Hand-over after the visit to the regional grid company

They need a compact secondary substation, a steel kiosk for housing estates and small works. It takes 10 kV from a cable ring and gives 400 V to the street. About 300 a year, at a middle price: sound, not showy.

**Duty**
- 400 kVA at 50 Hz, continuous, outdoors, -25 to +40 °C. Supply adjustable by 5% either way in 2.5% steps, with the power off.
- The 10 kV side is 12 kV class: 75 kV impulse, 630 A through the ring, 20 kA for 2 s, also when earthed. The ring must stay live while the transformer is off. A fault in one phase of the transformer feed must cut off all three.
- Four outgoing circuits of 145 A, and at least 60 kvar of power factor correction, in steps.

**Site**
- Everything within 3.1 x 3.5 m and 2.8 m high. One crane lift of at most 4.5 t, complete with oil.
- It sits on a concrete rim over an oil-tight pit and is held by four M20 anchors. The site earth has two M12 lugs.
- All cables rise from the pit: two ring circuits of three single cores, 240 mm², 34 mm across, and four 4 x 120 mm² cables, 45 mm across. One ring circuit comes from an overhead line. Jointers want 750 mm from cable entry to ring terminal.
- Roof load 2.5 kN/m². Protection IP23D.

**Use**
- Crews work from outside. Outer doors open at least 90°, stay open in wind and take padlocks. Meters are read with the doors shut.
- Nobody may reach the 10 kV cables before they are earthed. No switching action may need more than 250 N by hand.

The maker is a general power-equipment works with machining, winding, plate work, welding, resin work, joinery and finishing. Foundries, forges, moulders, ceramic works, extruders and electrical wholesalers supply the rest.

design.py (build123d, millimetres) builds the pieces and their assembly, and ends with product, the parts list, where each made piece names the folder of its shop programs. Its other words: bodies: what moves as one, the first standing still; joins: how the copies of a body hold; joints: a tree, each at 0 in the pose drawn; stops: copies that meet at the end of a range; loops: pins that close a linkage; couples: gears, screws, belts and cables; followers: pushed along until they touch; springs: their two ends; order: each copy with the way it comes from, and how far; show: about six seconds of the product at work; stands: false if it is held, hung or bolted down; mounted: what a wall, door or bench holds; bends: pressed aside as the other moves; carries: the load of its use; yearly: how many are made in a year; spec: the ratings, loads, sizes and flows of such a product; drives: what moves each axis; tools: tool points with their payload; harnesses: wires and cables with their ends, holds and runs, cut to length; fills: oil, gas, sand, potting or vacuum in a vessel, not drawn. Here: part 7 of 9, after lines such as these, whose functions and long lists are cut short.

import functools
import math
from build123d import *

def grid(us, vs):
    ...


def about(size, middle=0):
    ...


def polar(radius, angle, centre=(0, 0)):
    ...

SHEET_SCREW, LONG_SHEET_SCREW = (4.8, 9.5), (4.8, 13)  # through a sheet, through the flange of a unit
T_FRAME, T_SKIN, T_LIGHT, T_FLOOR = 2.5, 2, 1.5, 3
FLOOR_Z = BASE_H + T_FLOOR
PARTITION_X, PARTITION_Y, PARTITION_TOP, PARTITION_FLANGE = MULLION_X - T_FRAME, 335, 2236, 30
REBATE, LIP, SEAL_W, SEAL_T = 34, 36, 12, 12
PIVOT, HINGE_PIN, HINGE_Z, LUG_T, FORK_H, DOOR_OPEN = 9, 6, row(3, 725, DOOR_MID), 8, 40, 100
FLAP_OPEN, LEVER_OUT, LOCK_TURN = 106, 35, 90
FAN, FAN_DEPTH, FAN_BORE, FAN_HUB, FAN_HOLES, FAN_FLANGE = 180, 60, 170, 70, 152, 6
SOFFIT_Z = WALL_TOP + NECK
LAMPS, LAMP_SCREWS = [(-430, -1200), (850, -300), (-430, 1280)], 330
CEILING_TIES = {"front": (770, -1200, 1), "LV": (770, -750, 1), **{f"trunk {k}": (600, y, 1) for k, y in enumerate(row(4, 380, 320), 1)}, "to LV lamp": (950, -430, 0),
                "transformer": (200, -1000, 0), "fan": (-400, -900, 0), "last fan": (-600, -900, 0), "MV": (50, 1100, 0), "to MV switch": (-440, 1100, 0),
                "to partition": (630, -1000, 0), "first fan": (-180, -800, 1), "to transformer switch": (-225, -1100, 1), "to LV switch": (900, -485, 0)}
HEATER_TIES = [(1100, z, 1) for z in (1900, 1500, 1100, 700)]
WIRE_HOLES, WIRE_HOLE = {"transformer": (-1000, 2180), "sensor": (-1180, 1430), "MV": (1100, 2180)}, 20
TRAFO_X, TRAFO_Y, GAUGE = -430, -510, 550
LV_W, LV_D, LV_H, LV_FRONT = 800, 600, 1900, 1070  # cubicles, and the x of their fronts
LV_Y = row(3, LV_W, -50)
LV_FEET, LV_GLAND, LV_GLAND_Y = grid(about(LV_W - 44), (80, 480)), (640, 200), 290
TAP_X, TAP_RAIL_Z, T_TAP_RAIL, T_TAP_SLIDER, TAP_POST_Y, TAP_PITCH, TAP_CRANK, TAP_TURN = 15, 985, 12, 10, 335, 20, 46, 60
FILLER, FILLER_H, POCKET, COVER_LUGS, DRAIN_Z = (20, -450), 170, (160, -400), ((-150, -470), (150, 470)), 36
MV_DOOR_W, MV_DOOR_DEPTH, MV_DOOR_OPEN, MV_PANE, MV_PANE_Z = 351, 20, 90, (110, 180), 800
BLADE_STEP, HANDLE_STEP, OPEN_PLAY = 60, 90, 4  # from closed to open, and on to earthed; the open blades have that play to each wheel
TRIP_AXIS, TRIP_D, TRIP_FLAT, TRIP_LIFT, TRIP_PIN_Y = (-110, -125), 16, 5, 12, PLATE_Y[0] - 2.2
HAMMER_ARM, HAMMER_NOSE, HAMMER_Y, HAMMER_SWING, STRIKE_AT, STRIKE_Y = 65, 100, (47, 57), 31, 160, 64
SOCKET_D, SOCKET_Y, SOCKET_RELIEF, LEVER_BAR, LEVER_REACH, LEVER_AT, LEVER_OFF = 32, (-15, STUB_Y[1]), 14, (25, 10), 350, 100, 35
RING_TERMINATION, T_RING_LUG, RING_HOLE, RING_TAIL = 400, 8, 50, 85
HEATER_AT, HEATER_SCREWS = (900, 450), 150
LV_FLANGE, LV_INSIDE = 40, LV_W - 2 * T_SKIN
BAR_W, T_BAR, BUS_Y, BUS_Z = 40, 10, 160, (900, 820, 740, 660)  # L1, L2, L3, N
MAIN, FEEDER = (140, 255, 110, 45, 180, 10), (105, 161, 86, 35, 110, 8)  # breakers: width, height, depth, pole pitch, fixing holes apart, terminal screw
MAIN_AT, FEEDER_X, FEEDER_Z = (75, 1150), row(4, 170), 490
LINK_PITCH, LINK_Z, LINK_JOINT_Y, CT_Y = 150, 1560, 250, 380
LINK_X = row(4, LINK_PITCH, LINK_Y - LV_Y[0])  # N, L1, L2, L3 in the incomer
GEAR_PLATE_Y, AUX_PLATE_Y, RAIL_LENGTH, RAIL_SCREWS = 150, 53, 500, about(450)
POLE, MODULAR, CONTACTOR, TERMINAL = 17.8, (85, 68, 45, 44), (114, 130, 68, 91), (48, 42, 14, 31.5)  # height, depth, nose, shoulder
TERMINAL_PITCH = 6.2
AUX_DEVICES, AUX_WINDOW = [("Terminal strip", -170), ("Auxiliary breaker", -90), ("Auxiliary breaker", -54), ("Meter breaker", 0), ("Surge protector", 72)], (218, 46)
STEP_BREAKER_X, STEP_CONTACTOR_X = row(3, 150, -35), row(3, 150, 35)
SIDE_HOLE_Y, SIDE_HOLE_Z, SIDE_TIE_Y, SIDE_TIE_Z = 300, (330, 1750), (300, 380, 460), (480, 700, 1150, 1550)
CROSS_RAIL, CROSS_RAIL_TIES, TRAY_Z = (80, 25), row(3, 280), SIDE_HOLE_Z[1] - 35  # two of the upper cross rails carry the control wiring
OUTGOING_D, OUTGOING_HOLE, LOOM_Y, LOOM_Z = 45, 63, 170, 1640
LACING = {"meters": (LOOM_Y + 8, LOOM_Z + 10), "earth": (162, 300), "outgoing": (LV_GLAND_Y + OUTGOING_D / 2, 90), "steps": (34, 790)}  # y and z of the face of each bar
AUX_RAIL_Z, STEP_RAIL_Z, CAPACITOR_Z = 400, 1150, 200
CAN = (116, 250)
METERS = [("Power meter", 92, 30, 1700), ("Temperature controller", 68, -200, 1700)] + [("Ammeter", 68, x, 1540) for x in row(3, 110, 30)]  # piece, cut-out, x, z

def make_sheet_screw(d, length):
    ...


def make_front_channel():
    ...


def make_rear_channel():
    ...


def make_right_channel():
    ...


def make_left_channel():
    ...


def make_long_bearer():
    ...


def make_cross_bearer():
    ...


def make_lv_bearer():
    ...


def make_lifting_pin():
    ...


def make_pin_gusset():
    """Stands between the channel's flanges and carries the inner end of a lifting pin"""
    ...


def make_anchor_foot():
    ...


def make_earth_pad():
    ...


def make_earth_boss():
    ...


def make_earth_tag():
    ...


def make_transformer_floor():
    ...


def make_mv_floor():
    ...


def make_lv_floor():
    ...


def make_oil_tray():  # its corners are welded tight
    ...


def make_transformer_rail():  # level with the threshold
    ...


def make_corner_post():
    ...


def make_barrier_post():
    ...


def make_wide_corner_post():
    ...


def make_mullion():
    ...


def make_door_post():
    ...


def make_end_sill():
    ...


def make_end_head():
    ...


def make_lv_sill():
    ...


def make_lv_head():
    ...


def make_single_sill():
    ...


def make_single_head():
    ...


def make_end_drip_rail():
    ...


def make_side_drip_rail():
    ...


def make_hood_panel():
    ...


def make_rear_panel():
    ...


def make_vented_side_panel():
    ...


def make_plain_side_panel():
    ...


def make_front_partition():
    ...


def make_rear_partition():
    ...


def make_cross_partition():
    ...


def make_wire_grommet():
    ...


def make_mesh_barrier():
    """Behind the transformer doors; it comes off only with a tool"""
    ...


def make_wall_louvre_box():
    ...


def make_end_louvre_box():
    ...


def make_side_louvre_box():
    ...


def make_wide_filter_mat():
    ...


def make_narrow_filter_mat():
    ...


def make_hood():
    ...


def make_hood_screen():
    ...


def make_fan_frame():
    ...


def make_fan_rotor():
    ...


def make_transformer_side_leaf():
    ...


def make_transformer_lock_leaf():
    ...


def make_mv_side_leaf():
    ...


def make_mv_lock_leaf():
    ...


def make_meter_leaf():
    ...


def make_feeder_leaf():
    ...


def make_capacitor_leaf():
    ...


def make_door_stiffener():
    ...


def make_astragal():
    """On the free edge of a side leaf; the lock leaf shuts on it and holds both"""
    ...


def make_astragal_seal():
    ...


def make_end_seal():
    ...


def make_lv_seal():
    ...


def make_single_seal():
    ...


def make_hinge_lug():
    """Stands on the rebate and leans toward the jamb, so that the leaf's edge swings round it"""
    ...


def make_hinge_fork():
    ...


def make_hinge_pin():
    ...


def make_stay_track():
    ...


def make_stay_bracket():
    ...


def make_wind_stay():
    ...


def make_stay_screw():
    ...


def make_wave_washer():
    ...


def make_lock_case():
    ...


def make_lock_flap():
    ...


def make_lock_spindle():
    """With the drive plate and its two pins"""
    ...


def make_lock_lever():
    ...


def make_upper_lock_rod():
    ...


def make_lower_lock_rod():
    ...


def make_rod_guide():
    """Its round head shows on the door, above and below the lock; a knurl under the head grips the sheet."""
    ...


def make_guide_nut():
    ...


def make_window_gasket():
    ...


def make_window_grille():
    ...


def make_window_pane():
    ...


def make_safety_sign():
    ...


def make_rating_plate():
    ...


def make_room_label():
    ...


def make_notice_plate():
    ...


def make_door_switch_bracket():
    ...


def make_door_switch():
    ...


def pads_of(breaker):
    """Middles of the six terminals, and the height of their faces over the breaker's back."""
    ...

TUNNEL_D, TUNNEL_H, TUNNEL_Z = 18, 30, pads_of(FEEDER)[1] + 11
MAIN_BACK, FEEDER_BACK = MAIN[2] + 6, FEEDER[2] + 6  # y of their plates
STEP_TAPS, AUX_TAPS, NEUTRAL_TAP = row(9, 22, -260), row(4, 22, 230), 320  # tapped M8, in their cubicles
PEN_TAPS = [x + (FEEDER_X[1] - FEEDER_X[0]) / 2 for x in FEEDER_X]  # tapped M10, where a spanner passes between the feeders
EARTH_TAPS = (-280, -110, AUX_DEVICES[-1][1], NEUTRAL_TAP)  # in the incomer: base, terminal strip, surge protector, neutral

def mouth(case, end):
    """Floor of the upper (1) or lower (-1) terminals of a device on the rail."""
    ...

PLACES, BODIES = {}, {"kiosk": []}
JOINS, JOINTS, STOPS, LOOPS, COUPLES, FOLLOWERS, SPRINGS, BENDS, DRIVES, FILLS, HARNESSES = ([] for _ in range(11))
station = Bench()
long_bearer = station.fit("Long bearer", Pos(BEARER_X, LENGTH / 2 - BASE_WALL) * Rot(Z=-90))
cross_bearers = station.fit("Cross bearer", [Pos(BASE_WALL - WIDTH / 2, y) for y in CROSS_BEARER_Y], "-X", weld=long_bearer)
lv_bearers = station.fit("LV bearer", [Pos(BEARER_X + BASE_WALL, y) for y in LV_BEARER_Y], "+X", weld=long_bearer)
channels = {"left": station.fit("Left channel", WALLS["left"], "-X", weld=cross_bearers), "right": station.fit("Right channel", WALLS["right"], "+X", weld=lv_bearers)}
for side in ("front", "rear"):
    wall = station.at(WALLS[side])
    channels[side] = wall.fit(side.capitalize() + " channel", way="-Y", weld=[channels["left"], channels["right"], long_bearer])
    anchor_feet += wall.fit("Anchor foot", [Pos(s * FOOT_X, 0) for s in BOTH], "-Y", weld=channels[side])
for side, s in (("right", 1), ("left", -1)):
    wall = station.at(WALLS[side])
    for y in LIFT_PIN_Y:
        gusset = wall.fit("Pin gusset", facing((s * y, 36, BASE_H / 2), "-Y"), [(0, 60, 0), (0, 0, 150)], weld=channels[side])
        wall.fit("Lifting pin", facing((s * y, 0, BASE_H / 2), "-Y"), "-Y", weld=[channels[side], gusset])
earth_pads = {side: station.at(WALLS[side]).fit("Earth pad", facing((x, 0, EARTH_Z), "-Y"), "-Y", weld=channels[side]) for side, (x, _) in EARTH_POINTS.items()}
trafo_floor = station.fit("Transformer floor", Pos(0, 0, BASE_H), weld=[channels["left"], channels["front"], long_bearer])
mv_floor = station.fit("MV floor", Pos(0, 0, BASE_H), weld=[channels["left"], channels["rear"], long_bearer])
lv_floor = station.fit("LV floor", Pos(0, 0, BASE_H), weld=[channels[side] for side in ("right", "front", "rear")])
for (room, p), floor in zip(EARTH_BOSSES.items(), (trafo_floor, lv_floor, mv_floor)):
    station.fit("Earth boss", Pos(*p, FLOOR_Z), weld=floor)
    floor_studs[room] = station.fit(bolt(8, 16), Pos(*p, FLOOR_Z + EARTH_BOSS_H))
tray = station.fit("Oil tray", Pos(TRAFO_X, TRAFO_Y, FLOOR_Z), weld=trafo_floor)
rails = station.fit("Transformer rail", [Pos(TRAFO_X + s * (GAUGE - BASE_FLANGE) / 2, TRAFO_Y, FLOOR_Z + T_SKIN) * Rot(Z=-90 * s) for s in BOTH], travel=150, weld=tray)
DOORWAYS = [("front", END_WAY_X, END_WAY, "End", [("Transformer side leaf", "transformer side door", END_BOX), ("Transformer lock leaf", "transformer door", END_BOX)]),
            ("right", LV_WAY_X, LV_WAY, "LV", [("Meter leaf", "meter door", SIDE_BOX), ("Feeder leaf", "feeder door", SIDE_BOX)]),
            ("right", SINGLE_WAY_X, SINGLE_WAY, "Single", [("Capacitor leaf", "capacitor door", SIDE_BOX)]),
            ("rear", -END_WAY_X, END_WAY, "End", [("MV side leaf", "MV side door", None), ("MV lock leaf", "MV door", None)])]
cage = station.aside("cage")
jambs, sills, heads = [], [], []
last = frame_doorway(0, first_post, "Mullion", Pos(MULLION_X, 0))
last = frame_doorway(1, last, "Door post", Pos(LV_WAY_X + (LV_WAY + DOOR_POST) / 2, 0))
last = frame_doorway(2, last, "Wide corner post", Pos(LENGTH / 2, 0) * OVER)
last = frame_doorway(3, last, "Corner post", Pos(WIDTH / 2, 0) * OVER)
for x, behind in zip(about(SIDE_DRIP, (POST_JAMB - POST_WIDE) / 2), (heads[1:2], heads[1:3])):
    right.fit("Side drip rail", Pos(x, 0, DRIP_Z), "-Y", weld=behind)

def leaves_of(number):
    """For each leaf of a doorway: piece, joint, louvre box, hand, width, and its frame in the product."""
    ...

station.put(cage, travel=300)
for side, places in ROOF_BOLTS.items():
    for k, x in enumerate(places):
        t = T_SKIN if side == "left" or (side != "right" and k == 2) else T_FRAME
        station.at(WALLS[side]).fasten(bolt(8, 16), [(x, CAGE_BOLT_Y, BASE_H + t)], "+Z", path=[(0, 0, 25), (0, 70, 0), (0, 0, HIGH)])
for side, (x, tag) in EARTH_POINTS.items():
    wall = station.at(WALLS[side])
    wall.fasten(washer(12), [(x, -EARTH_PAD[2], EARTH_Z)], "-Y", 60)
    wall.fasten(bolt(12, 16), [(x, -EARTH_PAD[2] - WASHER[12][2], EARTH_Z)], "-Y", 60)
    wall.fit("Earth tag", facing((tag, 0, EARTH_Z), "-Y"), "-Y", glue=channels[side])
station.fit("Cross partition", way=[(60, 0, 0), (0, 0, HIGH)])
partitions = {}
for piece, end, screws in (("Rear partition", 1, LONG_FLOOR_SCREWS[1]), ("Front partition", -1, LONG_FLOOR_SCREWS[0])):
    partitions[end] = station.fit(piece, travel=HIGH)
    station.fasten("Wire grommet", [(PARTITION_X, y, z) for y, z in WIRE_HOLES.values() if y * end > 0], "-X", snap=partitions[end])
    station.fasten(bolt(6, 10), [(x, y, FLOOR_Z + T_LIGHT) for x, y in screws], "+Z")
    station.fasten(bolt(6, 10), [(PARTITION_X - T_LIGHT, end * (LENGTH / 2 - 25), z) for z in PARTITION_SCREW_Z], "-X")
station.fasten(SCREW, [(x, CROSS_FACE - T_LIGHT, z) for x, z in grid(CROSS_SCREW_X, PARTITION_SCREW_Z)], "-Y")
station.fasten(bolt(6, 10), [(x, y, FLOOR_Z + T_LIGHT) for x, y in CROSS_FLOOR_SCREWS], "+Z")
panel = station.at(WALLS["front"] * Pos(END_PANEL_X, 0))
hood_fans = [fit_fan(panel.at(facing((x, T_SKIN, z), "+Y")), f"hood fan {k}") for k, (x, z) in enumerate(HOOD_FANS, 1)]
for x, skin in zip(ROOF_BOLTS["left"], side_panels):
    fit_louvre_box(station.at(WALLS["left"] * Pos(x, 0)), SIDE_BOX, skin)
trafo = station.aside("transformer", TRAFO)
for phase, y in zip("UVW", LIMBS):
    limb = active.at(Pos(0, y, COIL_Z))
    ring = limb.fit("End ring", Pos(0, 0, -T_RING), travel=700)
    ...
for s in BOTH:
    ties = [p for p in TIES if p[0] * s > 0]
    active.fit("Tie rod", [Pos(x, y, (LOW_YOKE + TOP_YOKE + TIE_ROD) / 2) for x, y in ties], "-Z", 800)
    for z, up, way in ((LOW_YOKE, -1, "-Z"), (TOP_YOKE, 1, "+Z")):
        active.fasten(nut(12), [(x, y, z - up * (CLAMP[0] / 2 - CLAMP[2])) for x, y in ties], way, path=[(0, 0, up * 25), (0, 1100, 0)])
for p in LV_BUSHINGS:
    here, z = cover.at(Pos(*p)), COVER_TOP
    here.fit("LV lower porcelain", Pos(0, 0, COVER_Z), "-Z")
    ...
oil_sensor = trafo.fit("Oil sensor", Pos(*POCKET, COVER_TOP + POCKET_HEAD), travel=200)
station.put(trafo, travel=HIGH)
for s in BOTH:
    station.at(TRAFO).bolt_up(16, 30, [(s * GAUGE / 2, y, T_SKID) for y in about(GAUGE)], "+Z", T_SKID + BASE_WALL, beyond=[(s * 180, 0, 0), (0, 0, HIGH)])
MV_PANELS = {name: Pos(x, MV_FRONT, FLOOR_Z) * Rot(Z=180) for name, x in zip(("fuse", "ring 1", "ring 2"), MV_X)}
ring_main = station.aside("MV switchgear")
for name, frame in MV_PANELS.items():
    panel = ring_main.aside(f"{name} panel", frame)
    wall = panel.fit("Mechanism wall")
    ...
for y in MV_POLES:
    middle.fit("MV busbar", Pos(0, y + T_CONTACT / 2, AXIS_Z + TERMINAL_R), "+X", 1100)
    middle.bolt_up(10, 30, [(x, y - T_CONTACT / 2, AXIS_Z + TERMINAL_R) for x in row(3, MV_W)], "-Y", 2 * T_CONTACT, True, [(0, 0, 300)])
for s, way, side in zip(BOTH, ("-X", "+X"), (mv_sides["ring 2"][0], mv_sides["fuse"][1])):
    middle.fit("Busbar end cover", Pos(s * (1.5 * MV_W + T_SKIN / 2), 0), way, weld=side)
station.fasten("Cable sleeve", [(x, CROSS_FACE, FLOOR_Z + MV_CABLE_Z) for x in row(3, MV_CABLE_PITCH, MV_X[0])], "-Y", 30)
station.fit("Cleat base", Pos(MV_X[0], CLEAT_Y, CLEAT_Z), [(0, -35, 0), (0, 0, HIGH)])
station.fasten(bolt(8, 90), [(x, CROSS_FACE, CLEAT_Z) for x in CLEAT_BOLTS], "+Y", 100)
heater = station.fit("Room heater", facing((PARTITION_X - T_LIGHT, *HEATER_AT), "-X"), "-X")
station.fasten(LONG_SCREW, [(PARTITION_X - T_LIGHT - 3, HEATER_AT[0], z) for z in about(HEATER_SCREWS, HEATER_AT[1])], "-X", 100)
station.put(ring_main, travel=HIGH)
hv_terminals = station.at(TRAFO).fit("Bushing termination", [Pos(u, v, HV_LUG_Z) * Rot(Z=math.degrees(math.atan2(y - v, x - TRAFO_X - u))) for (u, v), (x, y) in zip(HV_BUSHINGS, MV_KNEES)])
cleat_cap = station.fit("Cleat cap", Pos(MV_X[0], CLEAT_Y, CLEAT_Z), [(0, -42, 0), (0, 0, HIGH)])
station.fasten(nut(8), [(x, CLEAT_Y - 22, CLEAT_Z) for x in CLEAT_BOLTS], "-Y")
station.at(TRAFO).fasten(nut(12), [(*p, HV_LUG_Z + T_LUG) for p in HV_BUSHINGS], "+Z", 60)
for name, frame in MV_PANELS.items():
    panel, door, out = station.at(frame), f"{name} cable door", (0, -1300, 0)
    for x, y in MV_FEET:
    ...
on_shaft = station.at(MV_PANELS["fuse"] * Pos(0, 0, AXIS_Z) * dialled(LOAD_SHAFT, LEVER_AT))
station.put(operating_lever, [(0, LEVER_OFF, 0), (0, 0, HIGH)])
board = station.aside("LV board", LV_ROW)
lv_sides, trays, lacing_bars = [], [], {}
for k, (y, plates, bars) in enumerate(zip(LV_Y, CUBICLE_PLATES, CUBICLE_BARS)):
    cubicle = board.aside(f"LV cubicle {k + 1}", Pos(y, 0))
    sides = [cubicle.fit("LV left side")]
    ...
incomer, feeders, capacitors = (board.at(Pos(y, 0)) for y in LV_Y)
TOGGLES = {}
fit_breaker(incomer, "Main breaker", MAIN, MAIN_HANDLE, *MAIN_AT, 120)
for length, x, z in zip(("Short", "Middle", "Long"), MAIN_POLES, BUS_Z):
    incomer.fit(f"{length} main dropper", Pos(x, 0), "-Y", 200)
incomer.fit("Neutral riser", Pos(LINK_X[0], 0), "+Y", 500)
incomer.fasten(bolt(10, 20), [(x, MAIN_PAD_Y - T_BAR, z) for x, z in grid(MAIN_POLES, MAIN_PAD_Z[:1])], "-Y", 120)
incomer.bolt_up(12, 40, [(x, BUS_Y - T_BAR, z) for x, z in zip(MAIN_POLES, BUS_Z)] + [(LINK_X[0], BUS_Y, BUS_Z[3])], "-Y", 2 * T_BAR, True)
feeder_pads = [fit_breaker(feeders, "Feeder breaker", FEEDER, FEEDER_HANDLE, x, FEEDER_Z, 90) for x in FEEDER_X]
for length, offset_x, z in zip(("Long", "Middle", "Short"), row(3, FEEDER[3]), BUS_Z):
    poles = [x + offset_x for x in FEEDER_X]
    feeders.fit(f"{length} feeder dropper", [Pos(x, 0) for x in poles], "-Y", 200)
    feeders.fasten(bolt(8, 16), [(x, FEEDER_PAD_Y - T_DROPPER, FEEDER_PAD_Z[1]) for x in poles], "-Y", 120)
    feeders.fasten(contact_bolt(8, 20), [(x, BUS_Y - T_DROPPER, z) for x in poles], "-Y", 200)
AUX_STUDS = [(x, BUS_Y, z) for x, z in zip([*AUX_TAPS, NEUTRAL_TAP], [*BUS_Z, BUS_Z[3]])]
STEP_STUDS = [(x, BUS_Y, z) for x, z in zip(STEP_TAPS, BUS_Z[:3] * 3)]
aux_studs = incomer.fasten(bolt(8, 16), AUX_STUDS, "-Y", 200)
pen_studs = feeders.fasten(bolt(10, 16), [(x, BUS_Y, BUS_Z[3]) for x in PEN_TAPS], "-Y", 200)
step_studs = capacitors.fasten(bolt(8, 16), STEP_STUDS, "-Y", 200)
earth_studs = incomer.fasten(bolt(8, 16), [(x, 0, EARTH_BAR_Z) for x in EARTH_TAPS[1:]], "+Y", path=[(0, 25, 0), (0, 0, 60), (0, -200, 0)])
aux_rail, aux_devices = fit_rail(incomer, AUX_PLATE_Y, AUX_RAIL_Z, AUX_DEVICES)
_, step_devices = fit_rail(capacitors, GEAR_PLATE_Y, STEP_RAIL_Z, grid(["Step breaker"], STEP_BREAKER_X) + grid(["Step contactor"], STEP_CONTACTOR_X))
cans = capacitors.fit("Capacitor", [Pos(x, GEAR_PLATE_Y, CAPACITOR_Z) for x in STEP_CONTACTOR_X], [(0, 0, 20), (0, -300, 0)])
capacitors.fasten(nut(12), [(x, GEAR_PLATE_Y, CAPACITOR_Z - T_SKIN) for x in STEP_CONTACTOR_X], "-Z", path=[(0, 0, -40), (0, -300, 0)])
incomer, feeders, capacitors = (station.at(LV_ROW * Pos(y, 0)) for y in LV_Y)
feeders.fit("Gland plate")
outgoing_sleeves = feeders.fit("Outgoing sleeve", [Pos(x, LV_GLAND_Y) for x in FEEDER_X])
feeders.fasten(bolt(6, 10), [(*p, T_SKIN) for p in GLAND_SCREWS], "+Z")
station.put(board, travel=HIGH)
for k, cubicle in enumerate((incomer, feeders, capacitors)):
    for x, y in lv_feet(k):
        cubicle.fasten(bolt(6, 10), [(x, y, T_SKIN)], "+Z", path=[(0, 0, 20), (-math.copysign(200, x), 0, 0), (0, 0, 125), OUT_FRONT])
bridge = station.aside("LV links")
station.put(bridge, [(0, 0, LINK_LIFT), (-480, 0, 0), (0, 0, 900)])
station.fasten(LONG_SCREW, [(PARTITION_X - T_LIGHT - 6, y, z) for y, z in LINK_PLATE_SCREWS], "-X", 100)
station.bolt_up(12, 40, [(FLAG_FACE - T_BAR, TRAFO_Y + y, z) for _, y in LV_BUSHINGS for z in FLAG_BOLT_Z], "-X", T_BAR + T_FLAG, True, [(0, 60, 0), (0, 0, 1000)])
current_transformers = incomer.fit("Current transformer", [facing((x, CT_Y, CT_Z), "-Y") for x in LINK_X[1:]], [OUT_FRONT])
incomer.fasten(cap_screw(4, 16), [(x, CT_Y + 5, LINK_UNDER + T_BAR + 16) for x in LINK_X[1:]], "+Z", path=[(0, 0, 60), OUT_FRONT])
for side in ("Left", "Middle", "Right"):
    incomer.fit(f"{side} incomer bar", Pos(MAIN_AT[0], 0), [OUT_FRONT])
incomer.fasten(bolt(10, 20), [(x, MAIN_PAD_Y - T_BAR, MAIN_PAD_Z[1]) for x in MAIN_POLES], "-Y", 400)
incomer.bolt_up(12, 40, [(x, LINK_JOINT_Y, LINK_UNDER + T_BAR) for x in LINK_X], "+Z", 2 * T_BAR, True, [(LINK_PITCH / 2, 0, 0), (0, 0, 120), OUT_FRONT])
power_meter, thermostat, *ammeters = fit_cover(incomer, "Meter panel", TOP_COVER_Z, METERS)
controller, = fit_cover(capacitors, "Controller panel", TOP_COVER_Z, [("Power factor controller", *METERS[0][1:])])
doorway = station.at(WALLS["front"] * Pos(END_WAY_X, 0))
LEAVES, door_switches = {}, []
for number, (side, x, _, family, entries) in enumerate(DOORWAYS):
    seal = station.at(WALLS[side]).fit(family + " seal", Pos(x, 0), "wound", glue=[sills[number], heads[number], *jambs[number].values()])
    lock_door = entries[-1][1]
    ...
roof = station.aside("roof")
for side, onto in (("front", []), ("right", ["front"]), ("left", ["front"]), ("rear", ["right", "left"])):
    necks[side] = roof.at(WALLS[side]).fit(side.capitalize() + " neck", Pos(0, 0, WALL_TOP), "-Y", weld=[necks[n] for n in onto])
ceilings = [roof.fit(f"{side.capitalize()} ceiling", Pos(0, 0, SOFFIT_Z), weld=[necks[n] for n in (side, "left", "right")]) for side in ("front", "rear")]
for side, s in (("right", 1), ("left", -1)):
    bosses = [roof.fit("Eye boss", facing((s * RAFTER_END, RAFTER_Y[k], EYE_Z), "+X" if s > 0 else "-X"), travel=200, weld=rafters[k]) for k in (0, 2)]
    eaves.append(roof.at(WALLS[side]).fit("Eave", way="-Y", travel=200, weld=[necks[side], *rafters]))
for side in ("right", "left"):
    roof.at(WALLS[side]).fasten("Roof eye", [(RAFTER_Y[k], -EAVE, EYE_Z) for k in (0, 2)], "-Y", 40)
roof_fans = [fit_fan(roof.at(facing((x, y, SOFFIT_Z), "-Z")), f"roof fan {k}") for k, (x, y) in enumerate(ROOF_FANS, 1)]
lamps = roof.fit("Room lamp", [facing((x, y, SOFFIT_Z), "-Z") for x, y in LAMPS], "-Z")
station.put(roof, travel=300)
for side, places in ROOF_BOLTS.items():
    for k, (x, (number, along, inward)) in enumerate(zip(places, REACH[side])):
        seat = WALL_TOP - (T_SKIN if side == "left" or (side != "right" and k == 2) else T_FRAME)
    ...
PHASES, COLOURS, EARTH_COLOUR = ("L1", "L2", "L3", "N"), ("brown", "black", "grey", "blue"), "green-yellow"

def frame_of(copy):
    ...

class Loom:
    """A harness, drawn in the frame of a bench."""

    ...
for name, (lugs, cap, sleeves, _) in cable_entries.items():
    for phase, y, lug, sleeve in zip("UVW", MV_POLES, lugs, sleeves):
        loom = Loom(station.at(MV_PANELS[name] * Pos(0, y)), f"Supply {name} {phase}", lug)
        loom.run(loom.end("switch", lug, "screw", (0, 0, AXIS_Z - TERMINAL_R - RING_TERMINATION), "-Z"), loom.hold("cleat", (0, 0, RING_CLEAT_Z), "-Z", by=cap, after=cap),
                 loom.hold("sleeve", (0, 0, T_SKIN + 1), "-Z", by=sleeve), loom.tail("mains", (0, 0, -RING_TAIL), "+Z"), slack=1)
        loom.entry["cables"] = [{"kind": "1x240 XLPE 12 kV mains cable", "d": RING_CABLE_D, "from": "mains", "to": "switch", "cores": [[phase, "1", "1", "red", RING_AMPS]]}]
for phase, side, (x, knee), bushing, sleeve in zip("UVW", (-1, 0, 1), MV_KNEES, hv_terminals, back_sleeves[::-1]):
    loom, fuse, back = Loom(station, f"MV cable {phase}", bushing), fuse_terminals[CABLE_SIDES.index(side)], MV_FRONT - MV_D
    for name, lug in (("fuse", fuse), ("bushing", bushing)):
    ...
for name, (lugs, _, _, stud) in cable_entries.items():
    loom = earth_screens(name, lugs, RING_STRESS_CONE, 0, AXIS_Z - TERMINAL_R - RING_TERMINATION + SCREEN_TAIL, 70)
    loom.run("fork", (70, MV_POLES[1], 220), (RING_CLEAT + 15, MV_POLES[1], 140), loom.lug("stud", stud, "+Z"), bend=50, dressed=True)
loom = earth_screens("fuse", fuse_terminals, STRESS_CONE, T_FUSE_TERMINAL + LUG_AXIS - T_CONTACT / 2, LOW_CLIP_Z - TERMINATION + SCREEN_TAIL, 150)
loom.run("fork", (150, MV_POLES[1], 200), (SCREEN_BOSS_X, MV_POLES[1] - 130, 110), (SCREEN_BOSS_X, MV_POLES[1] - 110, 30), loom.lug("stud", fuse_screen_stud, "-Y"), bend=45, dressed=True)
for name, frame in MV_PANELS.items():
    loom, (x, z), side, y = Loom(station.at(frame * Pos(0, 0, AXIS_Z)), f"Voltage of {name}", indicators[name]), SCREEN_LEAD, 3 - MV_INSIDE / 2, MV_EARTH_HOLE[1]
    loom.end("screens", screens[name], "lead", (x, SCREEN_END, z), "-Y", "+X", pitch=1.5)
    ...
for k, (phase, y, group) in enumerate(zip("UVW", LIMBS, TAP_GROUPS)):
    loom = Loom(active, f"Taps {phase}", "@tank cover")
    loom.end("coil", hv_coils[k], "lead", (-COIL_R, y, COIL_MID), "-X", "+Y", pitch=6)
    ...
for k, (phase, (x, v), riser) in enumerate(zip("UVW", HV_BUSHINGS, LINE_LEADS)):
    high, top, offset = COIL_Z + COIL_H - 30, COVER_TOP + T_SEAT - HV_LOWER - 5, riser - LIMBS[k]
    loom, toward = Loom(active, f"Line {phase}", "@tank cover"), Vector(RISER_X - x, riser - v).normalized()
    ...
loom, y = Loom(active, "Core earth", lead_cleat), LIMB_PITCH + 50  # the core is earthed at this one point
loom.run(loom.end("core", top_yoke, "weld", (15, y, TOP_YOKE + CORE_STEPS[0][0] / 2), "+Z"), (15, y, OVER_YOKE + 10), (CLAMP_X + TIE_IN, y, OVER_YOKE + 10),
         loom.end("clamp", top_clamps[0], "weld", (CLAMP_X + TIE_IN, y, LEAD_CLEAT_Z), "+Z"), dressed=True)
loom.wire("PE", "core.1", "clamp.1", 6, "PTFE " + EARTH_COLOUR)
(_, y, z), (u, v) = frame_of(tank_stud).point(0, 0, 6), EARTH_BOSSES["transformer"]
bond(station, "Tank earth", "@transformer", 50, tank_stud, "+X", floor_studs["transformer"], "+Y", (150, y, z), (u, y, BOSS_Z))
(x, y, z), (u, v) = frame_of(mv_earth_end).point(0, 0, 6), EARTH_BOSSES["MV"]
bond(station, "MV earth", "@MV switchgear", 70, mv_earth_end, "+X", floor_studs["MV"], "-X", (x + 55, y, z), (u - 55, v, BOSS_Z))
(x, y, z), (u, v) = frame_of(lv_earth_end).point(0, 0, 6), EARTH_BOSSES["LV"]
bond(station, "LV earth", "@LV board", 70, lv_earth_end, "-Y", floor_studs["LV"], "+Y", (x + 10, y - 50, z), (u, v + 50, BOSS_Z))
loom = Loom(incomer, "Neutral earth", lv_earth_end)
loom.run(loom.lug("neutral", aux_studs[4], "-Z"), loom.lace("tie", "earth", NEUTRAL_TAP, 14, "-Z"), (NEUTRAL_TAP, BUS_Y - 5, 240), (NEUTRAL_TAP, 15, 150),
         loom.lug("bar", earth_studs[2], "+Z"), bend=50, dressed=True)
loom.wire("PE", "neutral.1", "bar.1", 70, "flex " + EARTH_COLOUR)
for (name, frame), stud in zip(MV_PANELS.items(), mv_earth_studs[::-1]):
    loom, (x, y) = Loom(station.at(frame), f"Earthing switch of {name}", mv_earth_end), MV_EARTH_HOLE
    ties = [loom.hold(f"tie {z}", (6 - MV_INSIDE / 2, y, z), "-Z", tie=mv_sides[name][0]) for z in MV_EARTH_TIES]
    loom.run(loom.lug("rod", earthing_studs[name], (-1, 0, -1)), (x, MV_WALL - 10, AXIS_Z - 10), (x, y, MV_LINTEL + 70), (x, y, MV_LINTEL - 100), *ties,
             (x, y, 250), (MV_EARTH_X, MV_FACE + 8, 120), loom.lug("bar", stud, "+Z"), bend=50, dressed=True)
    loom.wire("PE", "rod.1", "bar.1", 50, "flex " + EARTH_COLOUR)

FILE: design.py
for number in range(len(DOORWAYS)):
    for _, door, _, hand, width, frame in leaves_of(number):
        loom, x = Loom(station.at(frame), f"Braid of {door}"), hand * (width / 2 - 22)
        loom.run(loom.end("leaf", LEAVES[door], "weld", (x, T_SKIN, 1890), (0, 1, 2)), (x, 22, 1930), (x, 10, 1997), loom.end("post", jambs[number][hand], "weld", (x, REBATE, 2045), (0, -1, -2)))
        loom.wire("PE", "leaf.1", "post.1", 6, "flex " + EARTH_COLOUR)

# ---------------------------------------------------------------- 400 V: four outgoing cables, which go on into the cable pit
OUTGOING_KNEE, OUTGOING_LEAN, FEEDER_AMPS = (LV_GLAND_Y, 170), 130, 145  # each cable leans toward its breaker
for k, (x, pen_x, pads, stud, sleeve) in enumerate(zip(FEEDER_X, PEN_TAPS, feeder_pads, pen_studs, outgoing_sleeves), 1):
    loom, nets = Loom(feeders, f"Outgoing {k}", "@LV links"), [f"{phase} feeder {k}" for phase in PHASES[:3]] + ["N"]
    loom.run(loom.tail("load", (x, LV_GLAND_Y, -RING_TAIL), "+Z"), loom.hold("sleeve", (x, LV_GLAND_Y, T_SKIN + 1), "+Z", by=sleeve),
             loom.lace("tie", "outgoing", x, OUTGOING_D, "+Z"), (x, *OUTGOING_KNEE),
             loom.crotch("crotch", (x, *polar(80, OUTGOING_LEAN, OUTGOING_KNEE)), (0, *polar(1, OUTGOING_LEAN))), bend=180)
    for net, phase, colour, (u, v) in zip(nets, PHASES, COLOURS, pads_of(FEEDER)[0][::2]):
        loom.end(phase, pads, "screw", (u, v, TUNNEL_Z), "-Y", frame=frame_of(pads))
        loom.run("crotch", (x + u / 2, *polar(160, OUTGOING_LEAN, OUTGOING_KNEE)), (x + u, FEEDER_BACK - TUNNEL_Z, 345), phase, bend=70, dressed=True)
        loom.wire(net, f"crotch.{phase[1]}", f"{phase}.1", 120, colour, FEEDER_AMPS)
    loom.run("crotch", (x, *polar(125, OUTGOING_LEAN, OUTGOING_KNEE)), (pen_x, BUS_Y - 10, BUS_Z[3] - 130), loom.lug("N", stud, "-Z", 10), bend=70, dressed=True)
    loom.wire("N", "crotch.4", "N.1", 120, COLOURS[3])
    cores = [[net, str(n), str(n), colour, FEEDER_AMPS * (n < 4)] for n, (net, colour) in enumerate(zip(nets, COLOURS), 1)]
    loom.entry["cables"] = [{"kind": "4x120 XLPE 1 kV cable", "d": OUTGOING_D, "from": "crotch", "to": "load", "cores": cores}]

# ---------------------------------------------------------------- Capacitor steps: busbars, breaker, contactor, can
STEP_BREAKER_Y, STEP_CONTACTOR_Y = (GEAR_PLATE_Y - 2 - mouth(case, 1)[2] for case in (MODULAR, CONTACTOR))
for k, (breaker, contactor, can, x, u) in enumerate(zip(step_devices[:3], step_devices[3:], cans, STEP_BREAKER_X, STEP_CONTACTOR_X)):
    loom, tap, y = Loom(capacitors, f"Step {k + 1} supply", can), STEP_TAPS[3 * k + 1], 100 - 30 * k
    loom.hold("fork", (tap, y, 970), "+Z")
    for n in range(3):
        v, _, z = STEP_STUDS[3 * k + n]
        tie = [loom.lace("tie", "steps", v, 7, "+Z")] if k == n == 2 else []  # the longest core
        loom.run(loom.lug(PHASES[n], step_studs[3 * k + n], "-Z"), (v, BUS_Y - 4, z - 60), (v, y - 10, z - 60), *tie, (v, y - 10, 900), "fork", bend=16, dressed=True)
        loom.wire(PHASES[n], f"{PHASES[n]}.1", f"breaker.{n + 1}", 10, COLOURS[n], 36)
    loom.run("fork", (tap, y, 1015), (x, STEP_BREAKER_Y - 15, 1040), loom.device("breaker", breaker, MODULAR, -1), bend=40, dressed=True)
    loom = Loom(capacitors, f"Step {k + 1} link", can)
    loom.run(loom.device("breaker", breaker, MODULAR, 1), (x, STEP_BREAKER_Y, STEP_RAIL_Z + 150), (u, STEP_CONTACTOR_Y, STEP_RAIL_Z + 150), loom.device("contactor", contactor, CONTACTOR, 1), bend=20, dressed=True)
    loom.poles("breaker", "contactor", 3, 10, 36, f" step {k + 1}")
    loom = Loom(capacitors, f"Step {k + 1} can", can)
    loom.terminal("can", can, "ferrule", (0, 0, CAN[1] + 35), "+Z", 16)
    loom.run(loom.device("contactor", contactor, CONTACTOR, -1), (u, STEP_CONTACTOR_Y, 1050), (u + 20, 27, 980), loom.lace("tie", "steps", u + 20, 14, "-Z"),
             (u + 20, 27, 710), (u, GEAR_PLATE_Y, 570), "can", bend=50, dressed=True, cover="ties")
    loom.poles("contactor", "can", 3, 10, 36, f" can {k + 1}")

# ---------------------------------------------------------------- Auxiliary supply
terminal_strip, light_breaker, fan_breaker, meter_breaker, surge_protector = aux_devices
STRIP_X, LIGHT_X, FAN_X, METER_X, SURGE_X = (x for _, x in AUX_DEVICES)
AUX_Y, STRIP_Y = (AUX_PLATE_Y - 2 - mouth(case, 1)[2] for case in (MODULAR, TERMINAL))
OVER_RAIL, UNDER_RAIL = AUX_RAIL_Z + 135, AUX_RAIL_Z - 135
loom = Loom(incomer, "Auxiliary supply", surge_protector)
loom.hold("fork", (sum(AUX_TAPS) / 4, 120, 590), "-Z")
for n, (stud, (x, _, z)) in enumerate(zip(aux_studs[:4], AUX_STUDS)):
    loom.run(loom.lug(PHASES[n], stud, "-Z"), *[(x, 135, z - 60), (x, 130, 660)] * (n < 3), "fork", dressed=True)
    loom.wire(PHASES[n], f"{PHASES[n]}.1", f"surge.{n + 1}", 6, COLOURS[n], 2)
loom.run("fork", (sum(AUX_TAPS) / 4, 120, OVER_RAIL), (170, AUX_Y, OVER_RAIL), loom.hold("at surge", (SURGE_X + 40, AUX_Y, OVER_RAIL), "-X"),
         loom.hold("at meter", (METER_X + 40, AUX_Y, OVER_RAIL), "-X"), loom.hold("at fan", (FAN_X + 40, AUX_Y, OVER_RAIL), "-X"), dressed=True)
for name, fork, device, x in (("surge", "at surge", surge_protector, SURGE_X), ("meter", "at meter", meter_breaker, METER_X), ("fan", "at fan", fan_breaker, FAN_X), ("light", "at fan", light_breaker, LIGHT_X)):
    loom.run(fork, (x, AUX_Y, OVER_RAIL), loom.device(name, device, MODULAR, 1), dressed=True)
loom.poles("surge", "meter", 4, 2.5, 2)
loom.wire("L1", "meter.1", "light.1", 2.5, COLOURS[0], 0.6)
loom.wire("L2", "meter.2", "fan.1", 2.5, COLOURS[1], 1.2)
loom.chain("N", ["meter.4", "fan.2", "light.2"], 2.5, COLOURS[3], 1.2)
loom = Loom(incomer, "Surge earth", surge_protector)
loom.end("surge", surge_protector, "ferrule", (POLE / 2, *mouth(MODULAR, -1)[1:]), "-Y", frame=frame_of(surge_protector))
loom.run("surge", (SURGE_X, AUX_Y, 160), loom.lug("bar", earth_studs[1], "+Z"), dressed=True)
loom.wire("PE", "surge.1", "bar.1", 16, EARTH_COLOUR)

# ---------------------------------------------------------------- Control and metering
loom, side = Loom(incomer, "Control", controller), 7 - LV_INSIDE / 2
wrapped = {"dressed": True, "cover": "spiral", "bend": 45}
loom.hold("breakers", (FAN_X, 60, UNDER_RAIL), "+Y")
for name, device, x in (("light", light_breaker, LIGHT_X), ("fan", fan_breaker, FAN_X), ("volts", meter_breaker, METER_X)):
    loom.run(loom.device(name, device, MODULAR, -1), (x, AUX_Y, UNDER_RAIL), "breakers", bend=20, dressed=True)
loom.hold("earth", (-110, 130, 360), "+Z")
loom.run("breakers", (FAN_X, 130, UNDER_RAIL), (-110, 130, 310), "earth", dressed=True)
loom.run(loom.lug("bar", earth_studs[0], "+Z"), (EARTH_TAPS[1], 10, 140), (-110, 130, 260), "earth", dressed=True)
loom.hold("terminals", (STRIP_X, 200, OVER_RAIL), "+Y")
loom.run("earth", (-110, 130, OVER_RAIL), (STRIP_X, 160, OVER_RAIL), "terminals", dressed=True)
loom.run(loom.device("strip", terminal_strip, TERMINAL, 1, TERMINAL_PITCH), (STRIP_X, STRIP_Y, OVER_RAIL), "terminals", dressed=True)
y = SIDE_TIE_Y[1]
ties = [loom.hold(f"tie {z}", (side, y, z), "+Z", tie=lv_sides[0]) for z in SIDE_TIE_Z[1:]]
(_, _, meter_x, meter_z), (_, _, thermostat_x, _) = METERS[:2]
laces = [loom.lace(f"lace {n}", "meters", x, 16, "+X", 10) for n, x in enumerate((-310, -75, 170), 1)]
loom.run("terminals", (STRIP_X, 245, OVER_RAIL), (side, y, 630), *ties, (side, y, LOOM_Z - 25), (side, LOOM_Y - 10, LOOM_Z - 25), laces[0], loom.hold("at thermostat", (-260, LOOM_Y, LOOM_Z), "+X"), **wrapped)
loom.run("at thermostat", (thermostat_x, LOOM_Y, LOOM_Z), (thermostat_x, 120, meter_z - 18), loom.terminal("thermostat", thermostat, "ferrule", (0, -18, -70), "-Z", 8), dressed=True)
forks = [loom.hold(f"fork {n + 1}", (x, LOOM_Y, LOOM_Z), "+X") for n, x in enumerate((-130, -20, 90))]
loom.run("at thermostat", forks[0], laces[1], *forks[1:], **wrapped)
loom.run(forks[1], (meter_x, LOOM_Y - 25, meter_z), loom.terminal("meter", power_meter, "ferrule", (0, 0, -60), "-Z", 7.6), dressed=True)
for n, (fork, transformer, ammeter, x, (_, _, u, z)) in enumerate(zip(forks, current_transformers, ammeters, LINK_X[1:], METERS[2:]), 1):
    loom.run(fork, (x, LOOM_Y, LOOM_Z - 25), (x, CT_Y - 15, LOOM_Z - 25), loom.terminal(f"ct {n}", transformer, "ferrule", (0, 52.5, 15), "+Y", 20), dressed=True)
    loom.run(fork, (u, LOOM_Y, LOOM_Z - 20), (u, LOOM_Y - 30, z), loom.terminal(f"ammeter {n}", ammeter, "ferrule", (0, 0, -45), "-Z", 24), dressed=True)
    loop = [f"ct {n}.1", f"ammeter {n}.1", f"ammeter {n}.2", f"meter.{3 + 2 * n}", f"meter.{4 + 2 * n}", *["controller.3", "controller.4"] * (n == 1), f"ct {n}.2"]
    for k, (a, b) in enumerate(zip(loop[::2], loop[1::2]), 1):
        loom.wire(f"I{n} {k}", a, b, 2.5, COLOURS[n - 1], 5)
ties = [loom.hold(f"tray {n}", (k * LV_W + x, SIDE_HOLE_Y, TRAY_Z + 6), "+X", tie=trays[k]) for n, (k, x) in enumerate(grid((1, 2), CROSS_RAIL_TIES)[:4], 1)]
loom.hold("steps", (2 * LV_W - 100, 200, TRAY_Z + 6), "+X")
through = [[(x + u, SIDE_HOLE_Y, TRAY_Z + 15) for u in about(100)] for x in about(LV_W, LV_W)]
loom.run(forks[2], laces[2], (215, LOOM_Y - 5, LOOM_Z + 5), (260, LOOM_Y + 5, LOOM_Z + 45), *through[0], *ties[:3], *through[1], ties[3],
         (2 * LV_W - 230, SIDE_HOLE_Y, TRAY_Z + 8), (2 * LV_W - 150, 200, TRAY_Z + 8), "steps", **wrapped)
loom.run("steps", (2 * LV_W + meter_x, 200, meter_z), loom.terminal("controller", controller, "ferrule", (0, 0, -60), "-Z", 7.6), dressed=True)
loom.run("steps", (2 * LV_W - 40, 200, 1680), (2 * LV_W + STEP_CONTACTOR_X[1], 135, 1500), loom.hold("coils", (2 * LV_W + STEP_CONTACTOR_X[1], 135, 1420), "-Z"), **wrapped)
for n, (contactor, x) in enumerate(zip(step_devices[3:], STEP_CONTACTOR_X), 1):
    loom.run("coils", (2 * LV_W + x, 135, 1340), loom.terminal(f"coil {n}", contactor, "ferrule", (0, CONTACTOR[0] / 2, 13), "+Y", 20), dressed=True)
    loom.wire(f"step {n}", f"controller.{4 + n}", f"coil {n}.1", 1, "red", 0.1)
for n, (net, colour) in enumerate(zip(PHASES, COLOURS), 1):
    loom.chain(f"{net} meter", [f"volts.{n}", f"meter.{n}", *{1: ["controller.1"], 4: ["controller.2", "coil 1.2", "coil 2.2", "coil 3.2"]}.get(n, [])], 1, colour, 0.3)
loom.wire("L light", "light.1", "strip.1", 1.5, "brown", 0.6)
loom.wire("N light", "light.2", "strip.2", 1.5, "blue", 0.6)
loom.wire("L fan", "fan.1", "thermostat.1", 1.5, "black", 1.2)
loom.wire("fans on", "thermostat.3", "strip.3", 1.5, "black", 1.2)
loom.chain("N fan", ["fan.2", "strip.4", "thermostat.2"], 1.5, "blue", 1.2)
loom.wire("PE", "bar.1", "strip.5", 2.5, EARTH_COLOUR)
loom.wire("PE", "bar.1", "strip.6", 2.5, EARTH_COLOUR)

# ---------------------------------------------------------------- Fans, lamps, door switches, heater
loom = Loom(station, "Services")
sleeved = {"dressed": True, "cover": "grey sleeve", "bend": 45}
TRUNK_X, TRUNK_Z, OUTSIDE = LV_FRONT - SIDE_HOLE_Y, SOFFIT_Z - 6, LV_Y[0] - LV_W / 2 - 6
for name, (x, y, along_y) in CEILING_TIES.items():
    loom.hold(name, (x, y, TRUNK_Z), "+Y" if along_y else "-X", tie=ceilings[y > 0])
fans = [loom.terminal(f"fan {n}", fan, "ferrule", (0, s * (FAN / 2 - 1), 30), (0, s, 0), 4) for n, (fan, s) in enumerate(zip(hood_fans[::-1] + roof_fans[::-1], (-1, -1, 1, 1)), 1)]
for room, lamp, switch in zip(("transformer", "LV", "MV"), lamps, door_switches):
    loom.terminal(f"{room} lamp", lamp, "ferrule", (LAMP_SCREWS / 2 - 15, 0, 22), "+X", 8, "+Y")
    loom.terminal(f"{room} switch", switch, "ferrule", (0, -55, 20), "-Y", 8)
    loom.wire(f"{room} lamp", f"{room} switch.2", f"{room} lamp.1", 1.5, "grey", 0.1)


def branch(fork, end, *corners):
    """From a fork to a device, arriving square."""
    loom.run(fork, *corners, tuple(loom.start(end) + Vector(loom.ends[end]["out"]) * 60), end, **sleeved)


ties = [loom.hold(f"tie {z}", (TRUNK_X, OUTSIDE, FLOOR_Z + z), "+Z", tie=lv_sides[0]) for z in SIDE_TIE_Z]
y, z = LACING["earth"]
loom.lace("lace", "earth", -240, 10, "-X", frame=incomer)
way_out = [incomer.point(*p) for p in ((STRIP_X, STRIP_Y, z - 55), (STRIP_X, y - 10, z - 30), (-320, y - 10, z + 35), (-320, SIDE_HOLE_Y, SIDE_HOLE_Z[0]), (-460, SIDE_HOLE_Y, SIDE_HOLE_Z[0]))]
loom.run(loom.device("strip", terminal_strip, TERMINAL, -1, TERMINAL_PITCH), *way_out[:2], "lace", *way_out[2:], *ties, loom.hold("hood", (TRUNK_X, -1280, 2040), "+Z"),
         (TRUNK_X, -1280, TRUNK_Z), "front", loom.hold("rooms", (TRUNK_X, -1100, TRUNK_Z - 4), "+Y"), "LV", loom.hold("LV room", (TRUNK_X, -550, TRUNK_Z - 4), "+Y"),
         (TRUNK_X, -500, TRUNK_Z - 4), (600, -380, TRUNK_Z - 4), *[name for name in CEILING_TIES if "trunk" in name], (600, *WIRE_HOLES["MV"]), loom.hold("MV wall", (390, *WIRE_HOLES["MV"]), "-X"),
         "MV", loom.hold("MV room", (-60, 1100, TRUNK_Z - 4), "-X"), **sleeved)
loom.run("rooms", (TRUNK_X - 20, -1000, TRUNK_Z - 4), "to partition", (500, *WIRE_HOLES["transformer"]), (380, *WIRE_HOLES["transformer"]), (260, -1000, TRUNK_Z), "transformer", loom.hold("transformer room", (0, -1000, TRUNK_Z - 4), "-X"), **sleeved)
branch("hood", fans[0], (TRUNK_X + 15, -1290, 2110))
branch("hood", fans[1], (TRUNK_X - 15, -1290, 2110))
branch("transformer room", fans[2], (-120, -960, 2210), (-180, -880, 2215), "first fan")
branch("transformer room", fans[3], (-300, -900, TRUNK_Z), "fan", "last fan", (-680, -900, TRUNK_Z - 10))
branch("transformer room", "transformer lamp", (-100, -1030, 2220))
branch("transformer room", "transformer switch", (-225, -1000, TRUNK_Z - 4), "to transformer switch", (-225, -1150, 2200), (-225, -1200, 2040))
branch("LV room", "LV lamp", (800, -470, 2226), (860, -430, TRUNK_Z), "to LV lamp", (1060, -430, 2218))
branch("LV room", "LV switch", (790, -485, 2215), "to LV switch", (970, -485, 2210))
branch("MV room", "MV lamp", (-150, 1120, 2220))
branch("MV room", "MV switch", "to MV switch", (-550, 1100, TRUNK_Z - 10))
x = PARTITION_X - T_LIGHT - 4
branch("MV wall", loom.terminal("heater", heater, "ferrule", (35, 0, 22), "+X", 8, "+Y"), (330, 1100, 2160), (330, 1100, 2080), (x, 1100, 1980),
       *[loom.hold(f"heater tie {z}", (x, y, z), "-Z", tie=partitions[1]) for y, z, _ in HEATER_TIES], (x - 18, 1100, HEATER_AT[1]))
for net, pin, way, colour in (("fans on", 1, 3, "black"), ("N fan", 2, 4, "blue"), ("PE", 3, 5, EARTH_COLOUR)):
    loom.chain(net, [f"strip.{way}"] + [f"{fan}.{pin}" for fan in fans], 1.5, colour, 1.2 * (net != "PE"))
loom.chain("L light", ["strip.1", "transformer switch.1", "LV switch.1", "MV switch.1", "heater.1"], 1.5, "brown", 0.6)
loom.chain("N light", ["strip.2", "transformer lamp.2", "LV lamp.2", "MV lamp.2", "heater.2"], 1.5, "blue", 0.6)
loom.wire("PE", "strip.6", "heater.3", 1.5, EARTH_COLOUR)

loom, (y, z) = Loom(station, "Oil temperature", thermostat), WIRE_HOLES["sensor"]
loom.terminal("sensor", oil_sensor, "lead", (0, 0, 40), "+Z", 2)
loom.hold("tie", (3 - LV_INSIDE / 2, SIDE_TIE_Y[2], SIDE_TIE_Z[-1]), "+Z", incomer, tie=lv_sides[0])
way_in = [incomer.point(*p) for p in ((y - LV_Y[0], SIDE_TIE_Y[2], z - FLOOR_Z), (-390, SIDE_TIE_Y[2], 1470), (-390, SIDE_TIE_Y[2], 1700), (thermostat_x, 300, meter_z + 18))]
loom.run("sensor", (TRAFO_X + POCKET[0], TRAFO_Y + POCKET[1], z + 30), (300, y, z), *way_in[:2], "tie", *way_in[2:], loom.terminal("thermostat", thermostat, "ferrule", (0, 18, -70), "-Z", 8), bend=60)
loom.entry["cables"] = [{"kind": "2x0.5 screened cable", "d": 5.5, "from": "sensor", "to": "thermostat", "cores": [["Pt100 a", "1", "1", "white", 0.01], ["Pt100 b", "2", "2", "red", 0.01]]}]

LOCK_DOORS = [leaves[-1][1] for *_, leaves in DOORWAYS]
SIDE_DOORS = [leaves[0][1] for *_, leaves in DOORWAYS if len(leaves) > 1]
SHOW = [*({"move": {f"{door} {part}": angle for door in LOCK_DOORS}, "seconds": 0.4} for part, angle in (("flap", FLAP_OPEN), ("lever", LEVER_OUT), ("spindle", LOCK_TURN))),
        *({"move": dict.fromkeys(doors, DOOR_OPEN), "seconds": 1} for doors in (LOCK_DOORS, SIDE_DOORS)),
        {"light": True, "seconds": 0.2},
        {"move": {drive["joint"]: 1440 for drive in DRIVES}, "seconds": 1, "steady": True},
        {"move": TOGGLES, "seconds": 0.3},
        {"move": {"fuse trip": TRIP_LIFT}, "seconds": 0.2},
        {"move": {"trip hammer": HAMMER_SWING, **{f"{name} {shaft}": angle for name in MV_PANELS for shaft, angle in (("switch", HANDLE_STEP), ("earthing", 0))}}, "seconds": 0.5},
        {"move": {"operating lever.slide": LEVER_OFF}, "seconds": 0.2},
        {"move": {"fuse switch": HANDLE_STEP, "fuse earthing": HANDLE_STEP}, "seconds": 0.4},
        {"move": {"fuse cable door": MV_DOOR_OPEN, "tap changer": TAP_TURN}, "seconds": 1}]

if __name__ == "__main__":
    assembly = Compound(children=[
        *[place * make_sheet_screw(*SHEET_SCREW) for place in PLACES["Sheet screw"]],  # Sheet screw
        *[place * make_sheet_screw(*LONG_SHEET_SCREW) for place in PLACES["Long sheet screw"]],  # Long sheet screw
        PLACES["Front channel"][0] * make_front_channel(),  # Front channel-1
        PLACES["Rear channel"][0] * make_rear_channel(),  # Rear channel-1
        PLACES["Right channel"][0] * make_right_channel(),  # Right channel-1
        PLACES["Left channel"][0] * make_left_channel(),  # Left channel-1
        PLACES["Long bearer"][0] * make_long_bearer(),  # Long bearer-1
        *[place * make_cross_bearer() for place in PLACES["Cross bearer"]],  # Cross bearer
        *[place * make_lv_bearer() for place in PLACES["LV bearer"]],  # LV bearer
        *[place * make_lifting_pin() for place in PLACES["Lifting pin"]],  # Lifting pin
        *[place * make_pin_gusset() for place in PLACES["Pin gusset"]],  # Pin gusset
        *[place * make_anchor_foot() for place in PLACES["Anchor foot"]],  # Anchor foot
        *[place * make_earth_pad() for place in PLACES["Earth pad"]],  # Earth pad
        *[place * make_earth_boss() for place in PLACES["Earth boss"]],  # Earth boss
        *[place * make_earth_tag() for place in PLACES["Earth tag"]],  # Earth tag
        PLACES["Transformer floor"][0] * make_transformer_floor(),  # Transformer floor-1
        PLACES["MV floor"][0] * make_mv_floor(),  # MV floor-1
        PLACES["LV floor"][0] * make_lv_floor(),  # LV floor-1
        PLACES["Oil tray"][0] * make_oil_tray(),  # Oil tray-1
        *[place * make_transformer_rail() for place in PLACES["Transformer rail"]],  # Transformer rail
        *[place * make_corner_post() for place in PLACES["Corner post"]],  # Corner post
        PLACES["Barrier post"][0] * make_barrier_post(),  # Barrier post-1
        PLACES["Wide corner post"][0] * make_wide_corner_post(),  # Wide corner post-1
        *[place * make_mullion() for place in PLACES["Mullion"]],  # Mullion
        PLACES["Door post"][0] * make_door_post(),  # Door post-1
        *[place * make_end_sill() for place in PLACES["End sill"]],  # End sill
        *[place * make_end_head() for place in PLACES["End head"]],  # End head
        PLACES["LV sill"][0] * make_lv_sill(),  # LV sill-1
        PLACES["LV head"][0] * make_lv_head(),  # LV head-1
        PLACES["Single sill"][0] * make_single_sill(),  # Single sill-1
        PLACES["Single head"][0] * make_single_head(),  # Single head-1
        *[place * make_end_drip_rail() for place in PLACES["End drip rail"]],  # End drip rail
        *[place * make_side_drip_rail() for place in PLACES["Side drip rail"]],  # Side drip rail
        PLACES["Hood panel"][0] * make_hood_panel(),  # Hood panel-1
        PLACES["Rear panel"][0] * make_rear_panel(),  # Rear panel-1
        *[place * make_vented_side_panel() for place in PLACES["Vented side panel"]],  # Vented side panel
        PLACES["Plain side panel"][0] * make_plain_side_panel(),  # Plain side panel-1
        PLACES["Front partition"][0] * make_front_partition(),  # Front partition-1
        PLACES["Rear partition"][0] * make_rear_partition(),  # Rear partition-1
        PLACES["Cross partition"][0] * make_cross_partition(),  # Cross partition-1
        *[place * make_wire_grommet() for place in PLACES["Wire grommet"]],  # Wire grommet
        *[place * make_mesh_barrier() for place in PLACES["Mesh barrier"]],  # Mesh barrier
        PLACES["Wall louvre box"][0] * make_wall_louvre_box(),  # Wall louvre box-1
        *[place * make_end_louvre_box() for place in PLACES["End louvre box"]],  # End louvre box
        *[place * make_side_louvre_box() for place in PLACES["Side louvre box"]],  # Side louvre box
        *[place * make_wide_filter_mat() for place in PLACES["Wide filter mat"]],  # Wide filter mat
        PLACES["Narrow filter mat"][0] * make_narrow_filter_mat(),  # Narrow filter mat-1
        PLACES["Hood"][0] * make_hood(),  # Hood-1
        PLACES["Hood screen"][0] * make_hood_screen(),  # Hood screen-1
        *[place * make_fan_frame() for place in PLACES["Fan frame"]],  # Fan frame
        *[place * make_fan_rotor() for place in PLACES["Fan rotor"]],  # Fan rotor
        PLACES["Transformer side leaf"][0] * make_transformer_side_leaf(),  # Transformer side leaf-1
        PLACES["Transformer lock leaf"][0] * make_transformer_lock_leaf(),  # Transformer lock leaf-1
        PLACES["MV side leaf"][0] * make_mv_side_leaf(),  # MV side leaf-1
        PLACES["MV lock leaf"][0] * make_mv_lock_leaf(),  # MV lock leaf-1
        PLACES["Meter leaf"][0] * make_meter_leaf(),  # Meter leaf-1
        PLACES["Feeder leaf"][0] * make_feeder_leaf(),  # Feeder leaf-1
        PLACES["Capacitor leaf"][0] * make_capacitor_leaf(),  # Capacitor leaf-1
        *[place * make_door_stiffener() for place in PLACES["Door stiffener"]],  # Door stiffener
        *[place * make_astragal() for place in PLACES["Astragal"]],  # Astragal
        *[place * make_astragal_seal() for place in PLACES["Astragal seal"]],  # Astragal seal
        *[place * make_end_seal() for place in PLACES["End seal"]],  # End seal
        PLACES["LV seal"][0] * make_lv_seal(),  # LV seal-1
        PLACES["Single seal"][0] * make_single_seal(),  # Single seal-1
        *[place * make_hinge_lug() for place in PLACES["Hinge lug"]],  # Hinge lug
        *[place * make_hinge_fork() for place in PLACES["Hinge fork"]],  # Hinge fork
        *[place * make_hinge_pin() for place in PLACES["Hinge pin"]],  # Hinge pin
        *[place * make_stay_track() for place in PLACES["Stay track"]],  # Stay track
        *[place * make_stay_bracket() for place in PLACES["Stay bracket"]],  # Stay bracket
        *[place * make_wind_stay() for place in PLACES["Wind stay"]],  # Wind stay
        *[place * make_stay_screw() for place in PLACES["Stay screw"]],  # Stay screw
        *[place * make_wave_washer() for place in PLACES["Wave washer"]],  # Wave washer
        *[place * make_lock_case() for place in PLACES["Lock case"]],  # Lock case
        *[place * make_lock_flap() for place in PLACES["Lock flap"]],  # Lock flap
        *[place * make_lock_spindle() for place in PLACES["Lock spindle"]],  # Lock spindle
        *[place * make_lock_lever() for place in PLACES["Lock lever"]],  # Lock lever
        *[place * make_upper_lock_rod() for place in PLACES["Upper lock rod"]],  # Upper lock rod
        *[place * make_lower_lock_rod() for place in PLACES["Lower lock rod"]],  # Lower lock rod
        *[place * make_rod_guide() for place in PLACES["Rod guide"]],  # Rod guide
        *[place * make_guide_nut() for place in PLACES["Guide nut"]],  # Guide nut
        PLACES["Window gasket"][0] * make_window_gasket(),  # Window gasket-1
        PLACES["Window grille"][0] * make_window_grille(),  # Window grille-1
        PLACES["Window pane"][0] * make_window_pane(),  # Window pane-1
        *[place * make_safety_sign() for place in PLACES["Safety sign"]],  # Safety sign
        PLACES["Rating plate"][0] * make_rating_plate(),  # Rating plate-1
        *[place * make_room_label() for place in PLACES["Room label"]],  # Room label
        PLACES["Notice plate"][0] * make_notice_plate(),  # Notice plate-1
        *[place * make_door_switch_bracket() for place in PLACES["Door switch bracket"]],  # Door switch bracket
        *[place * make_door_switch() for place in PLACES["Door switch"]],  # Door switch
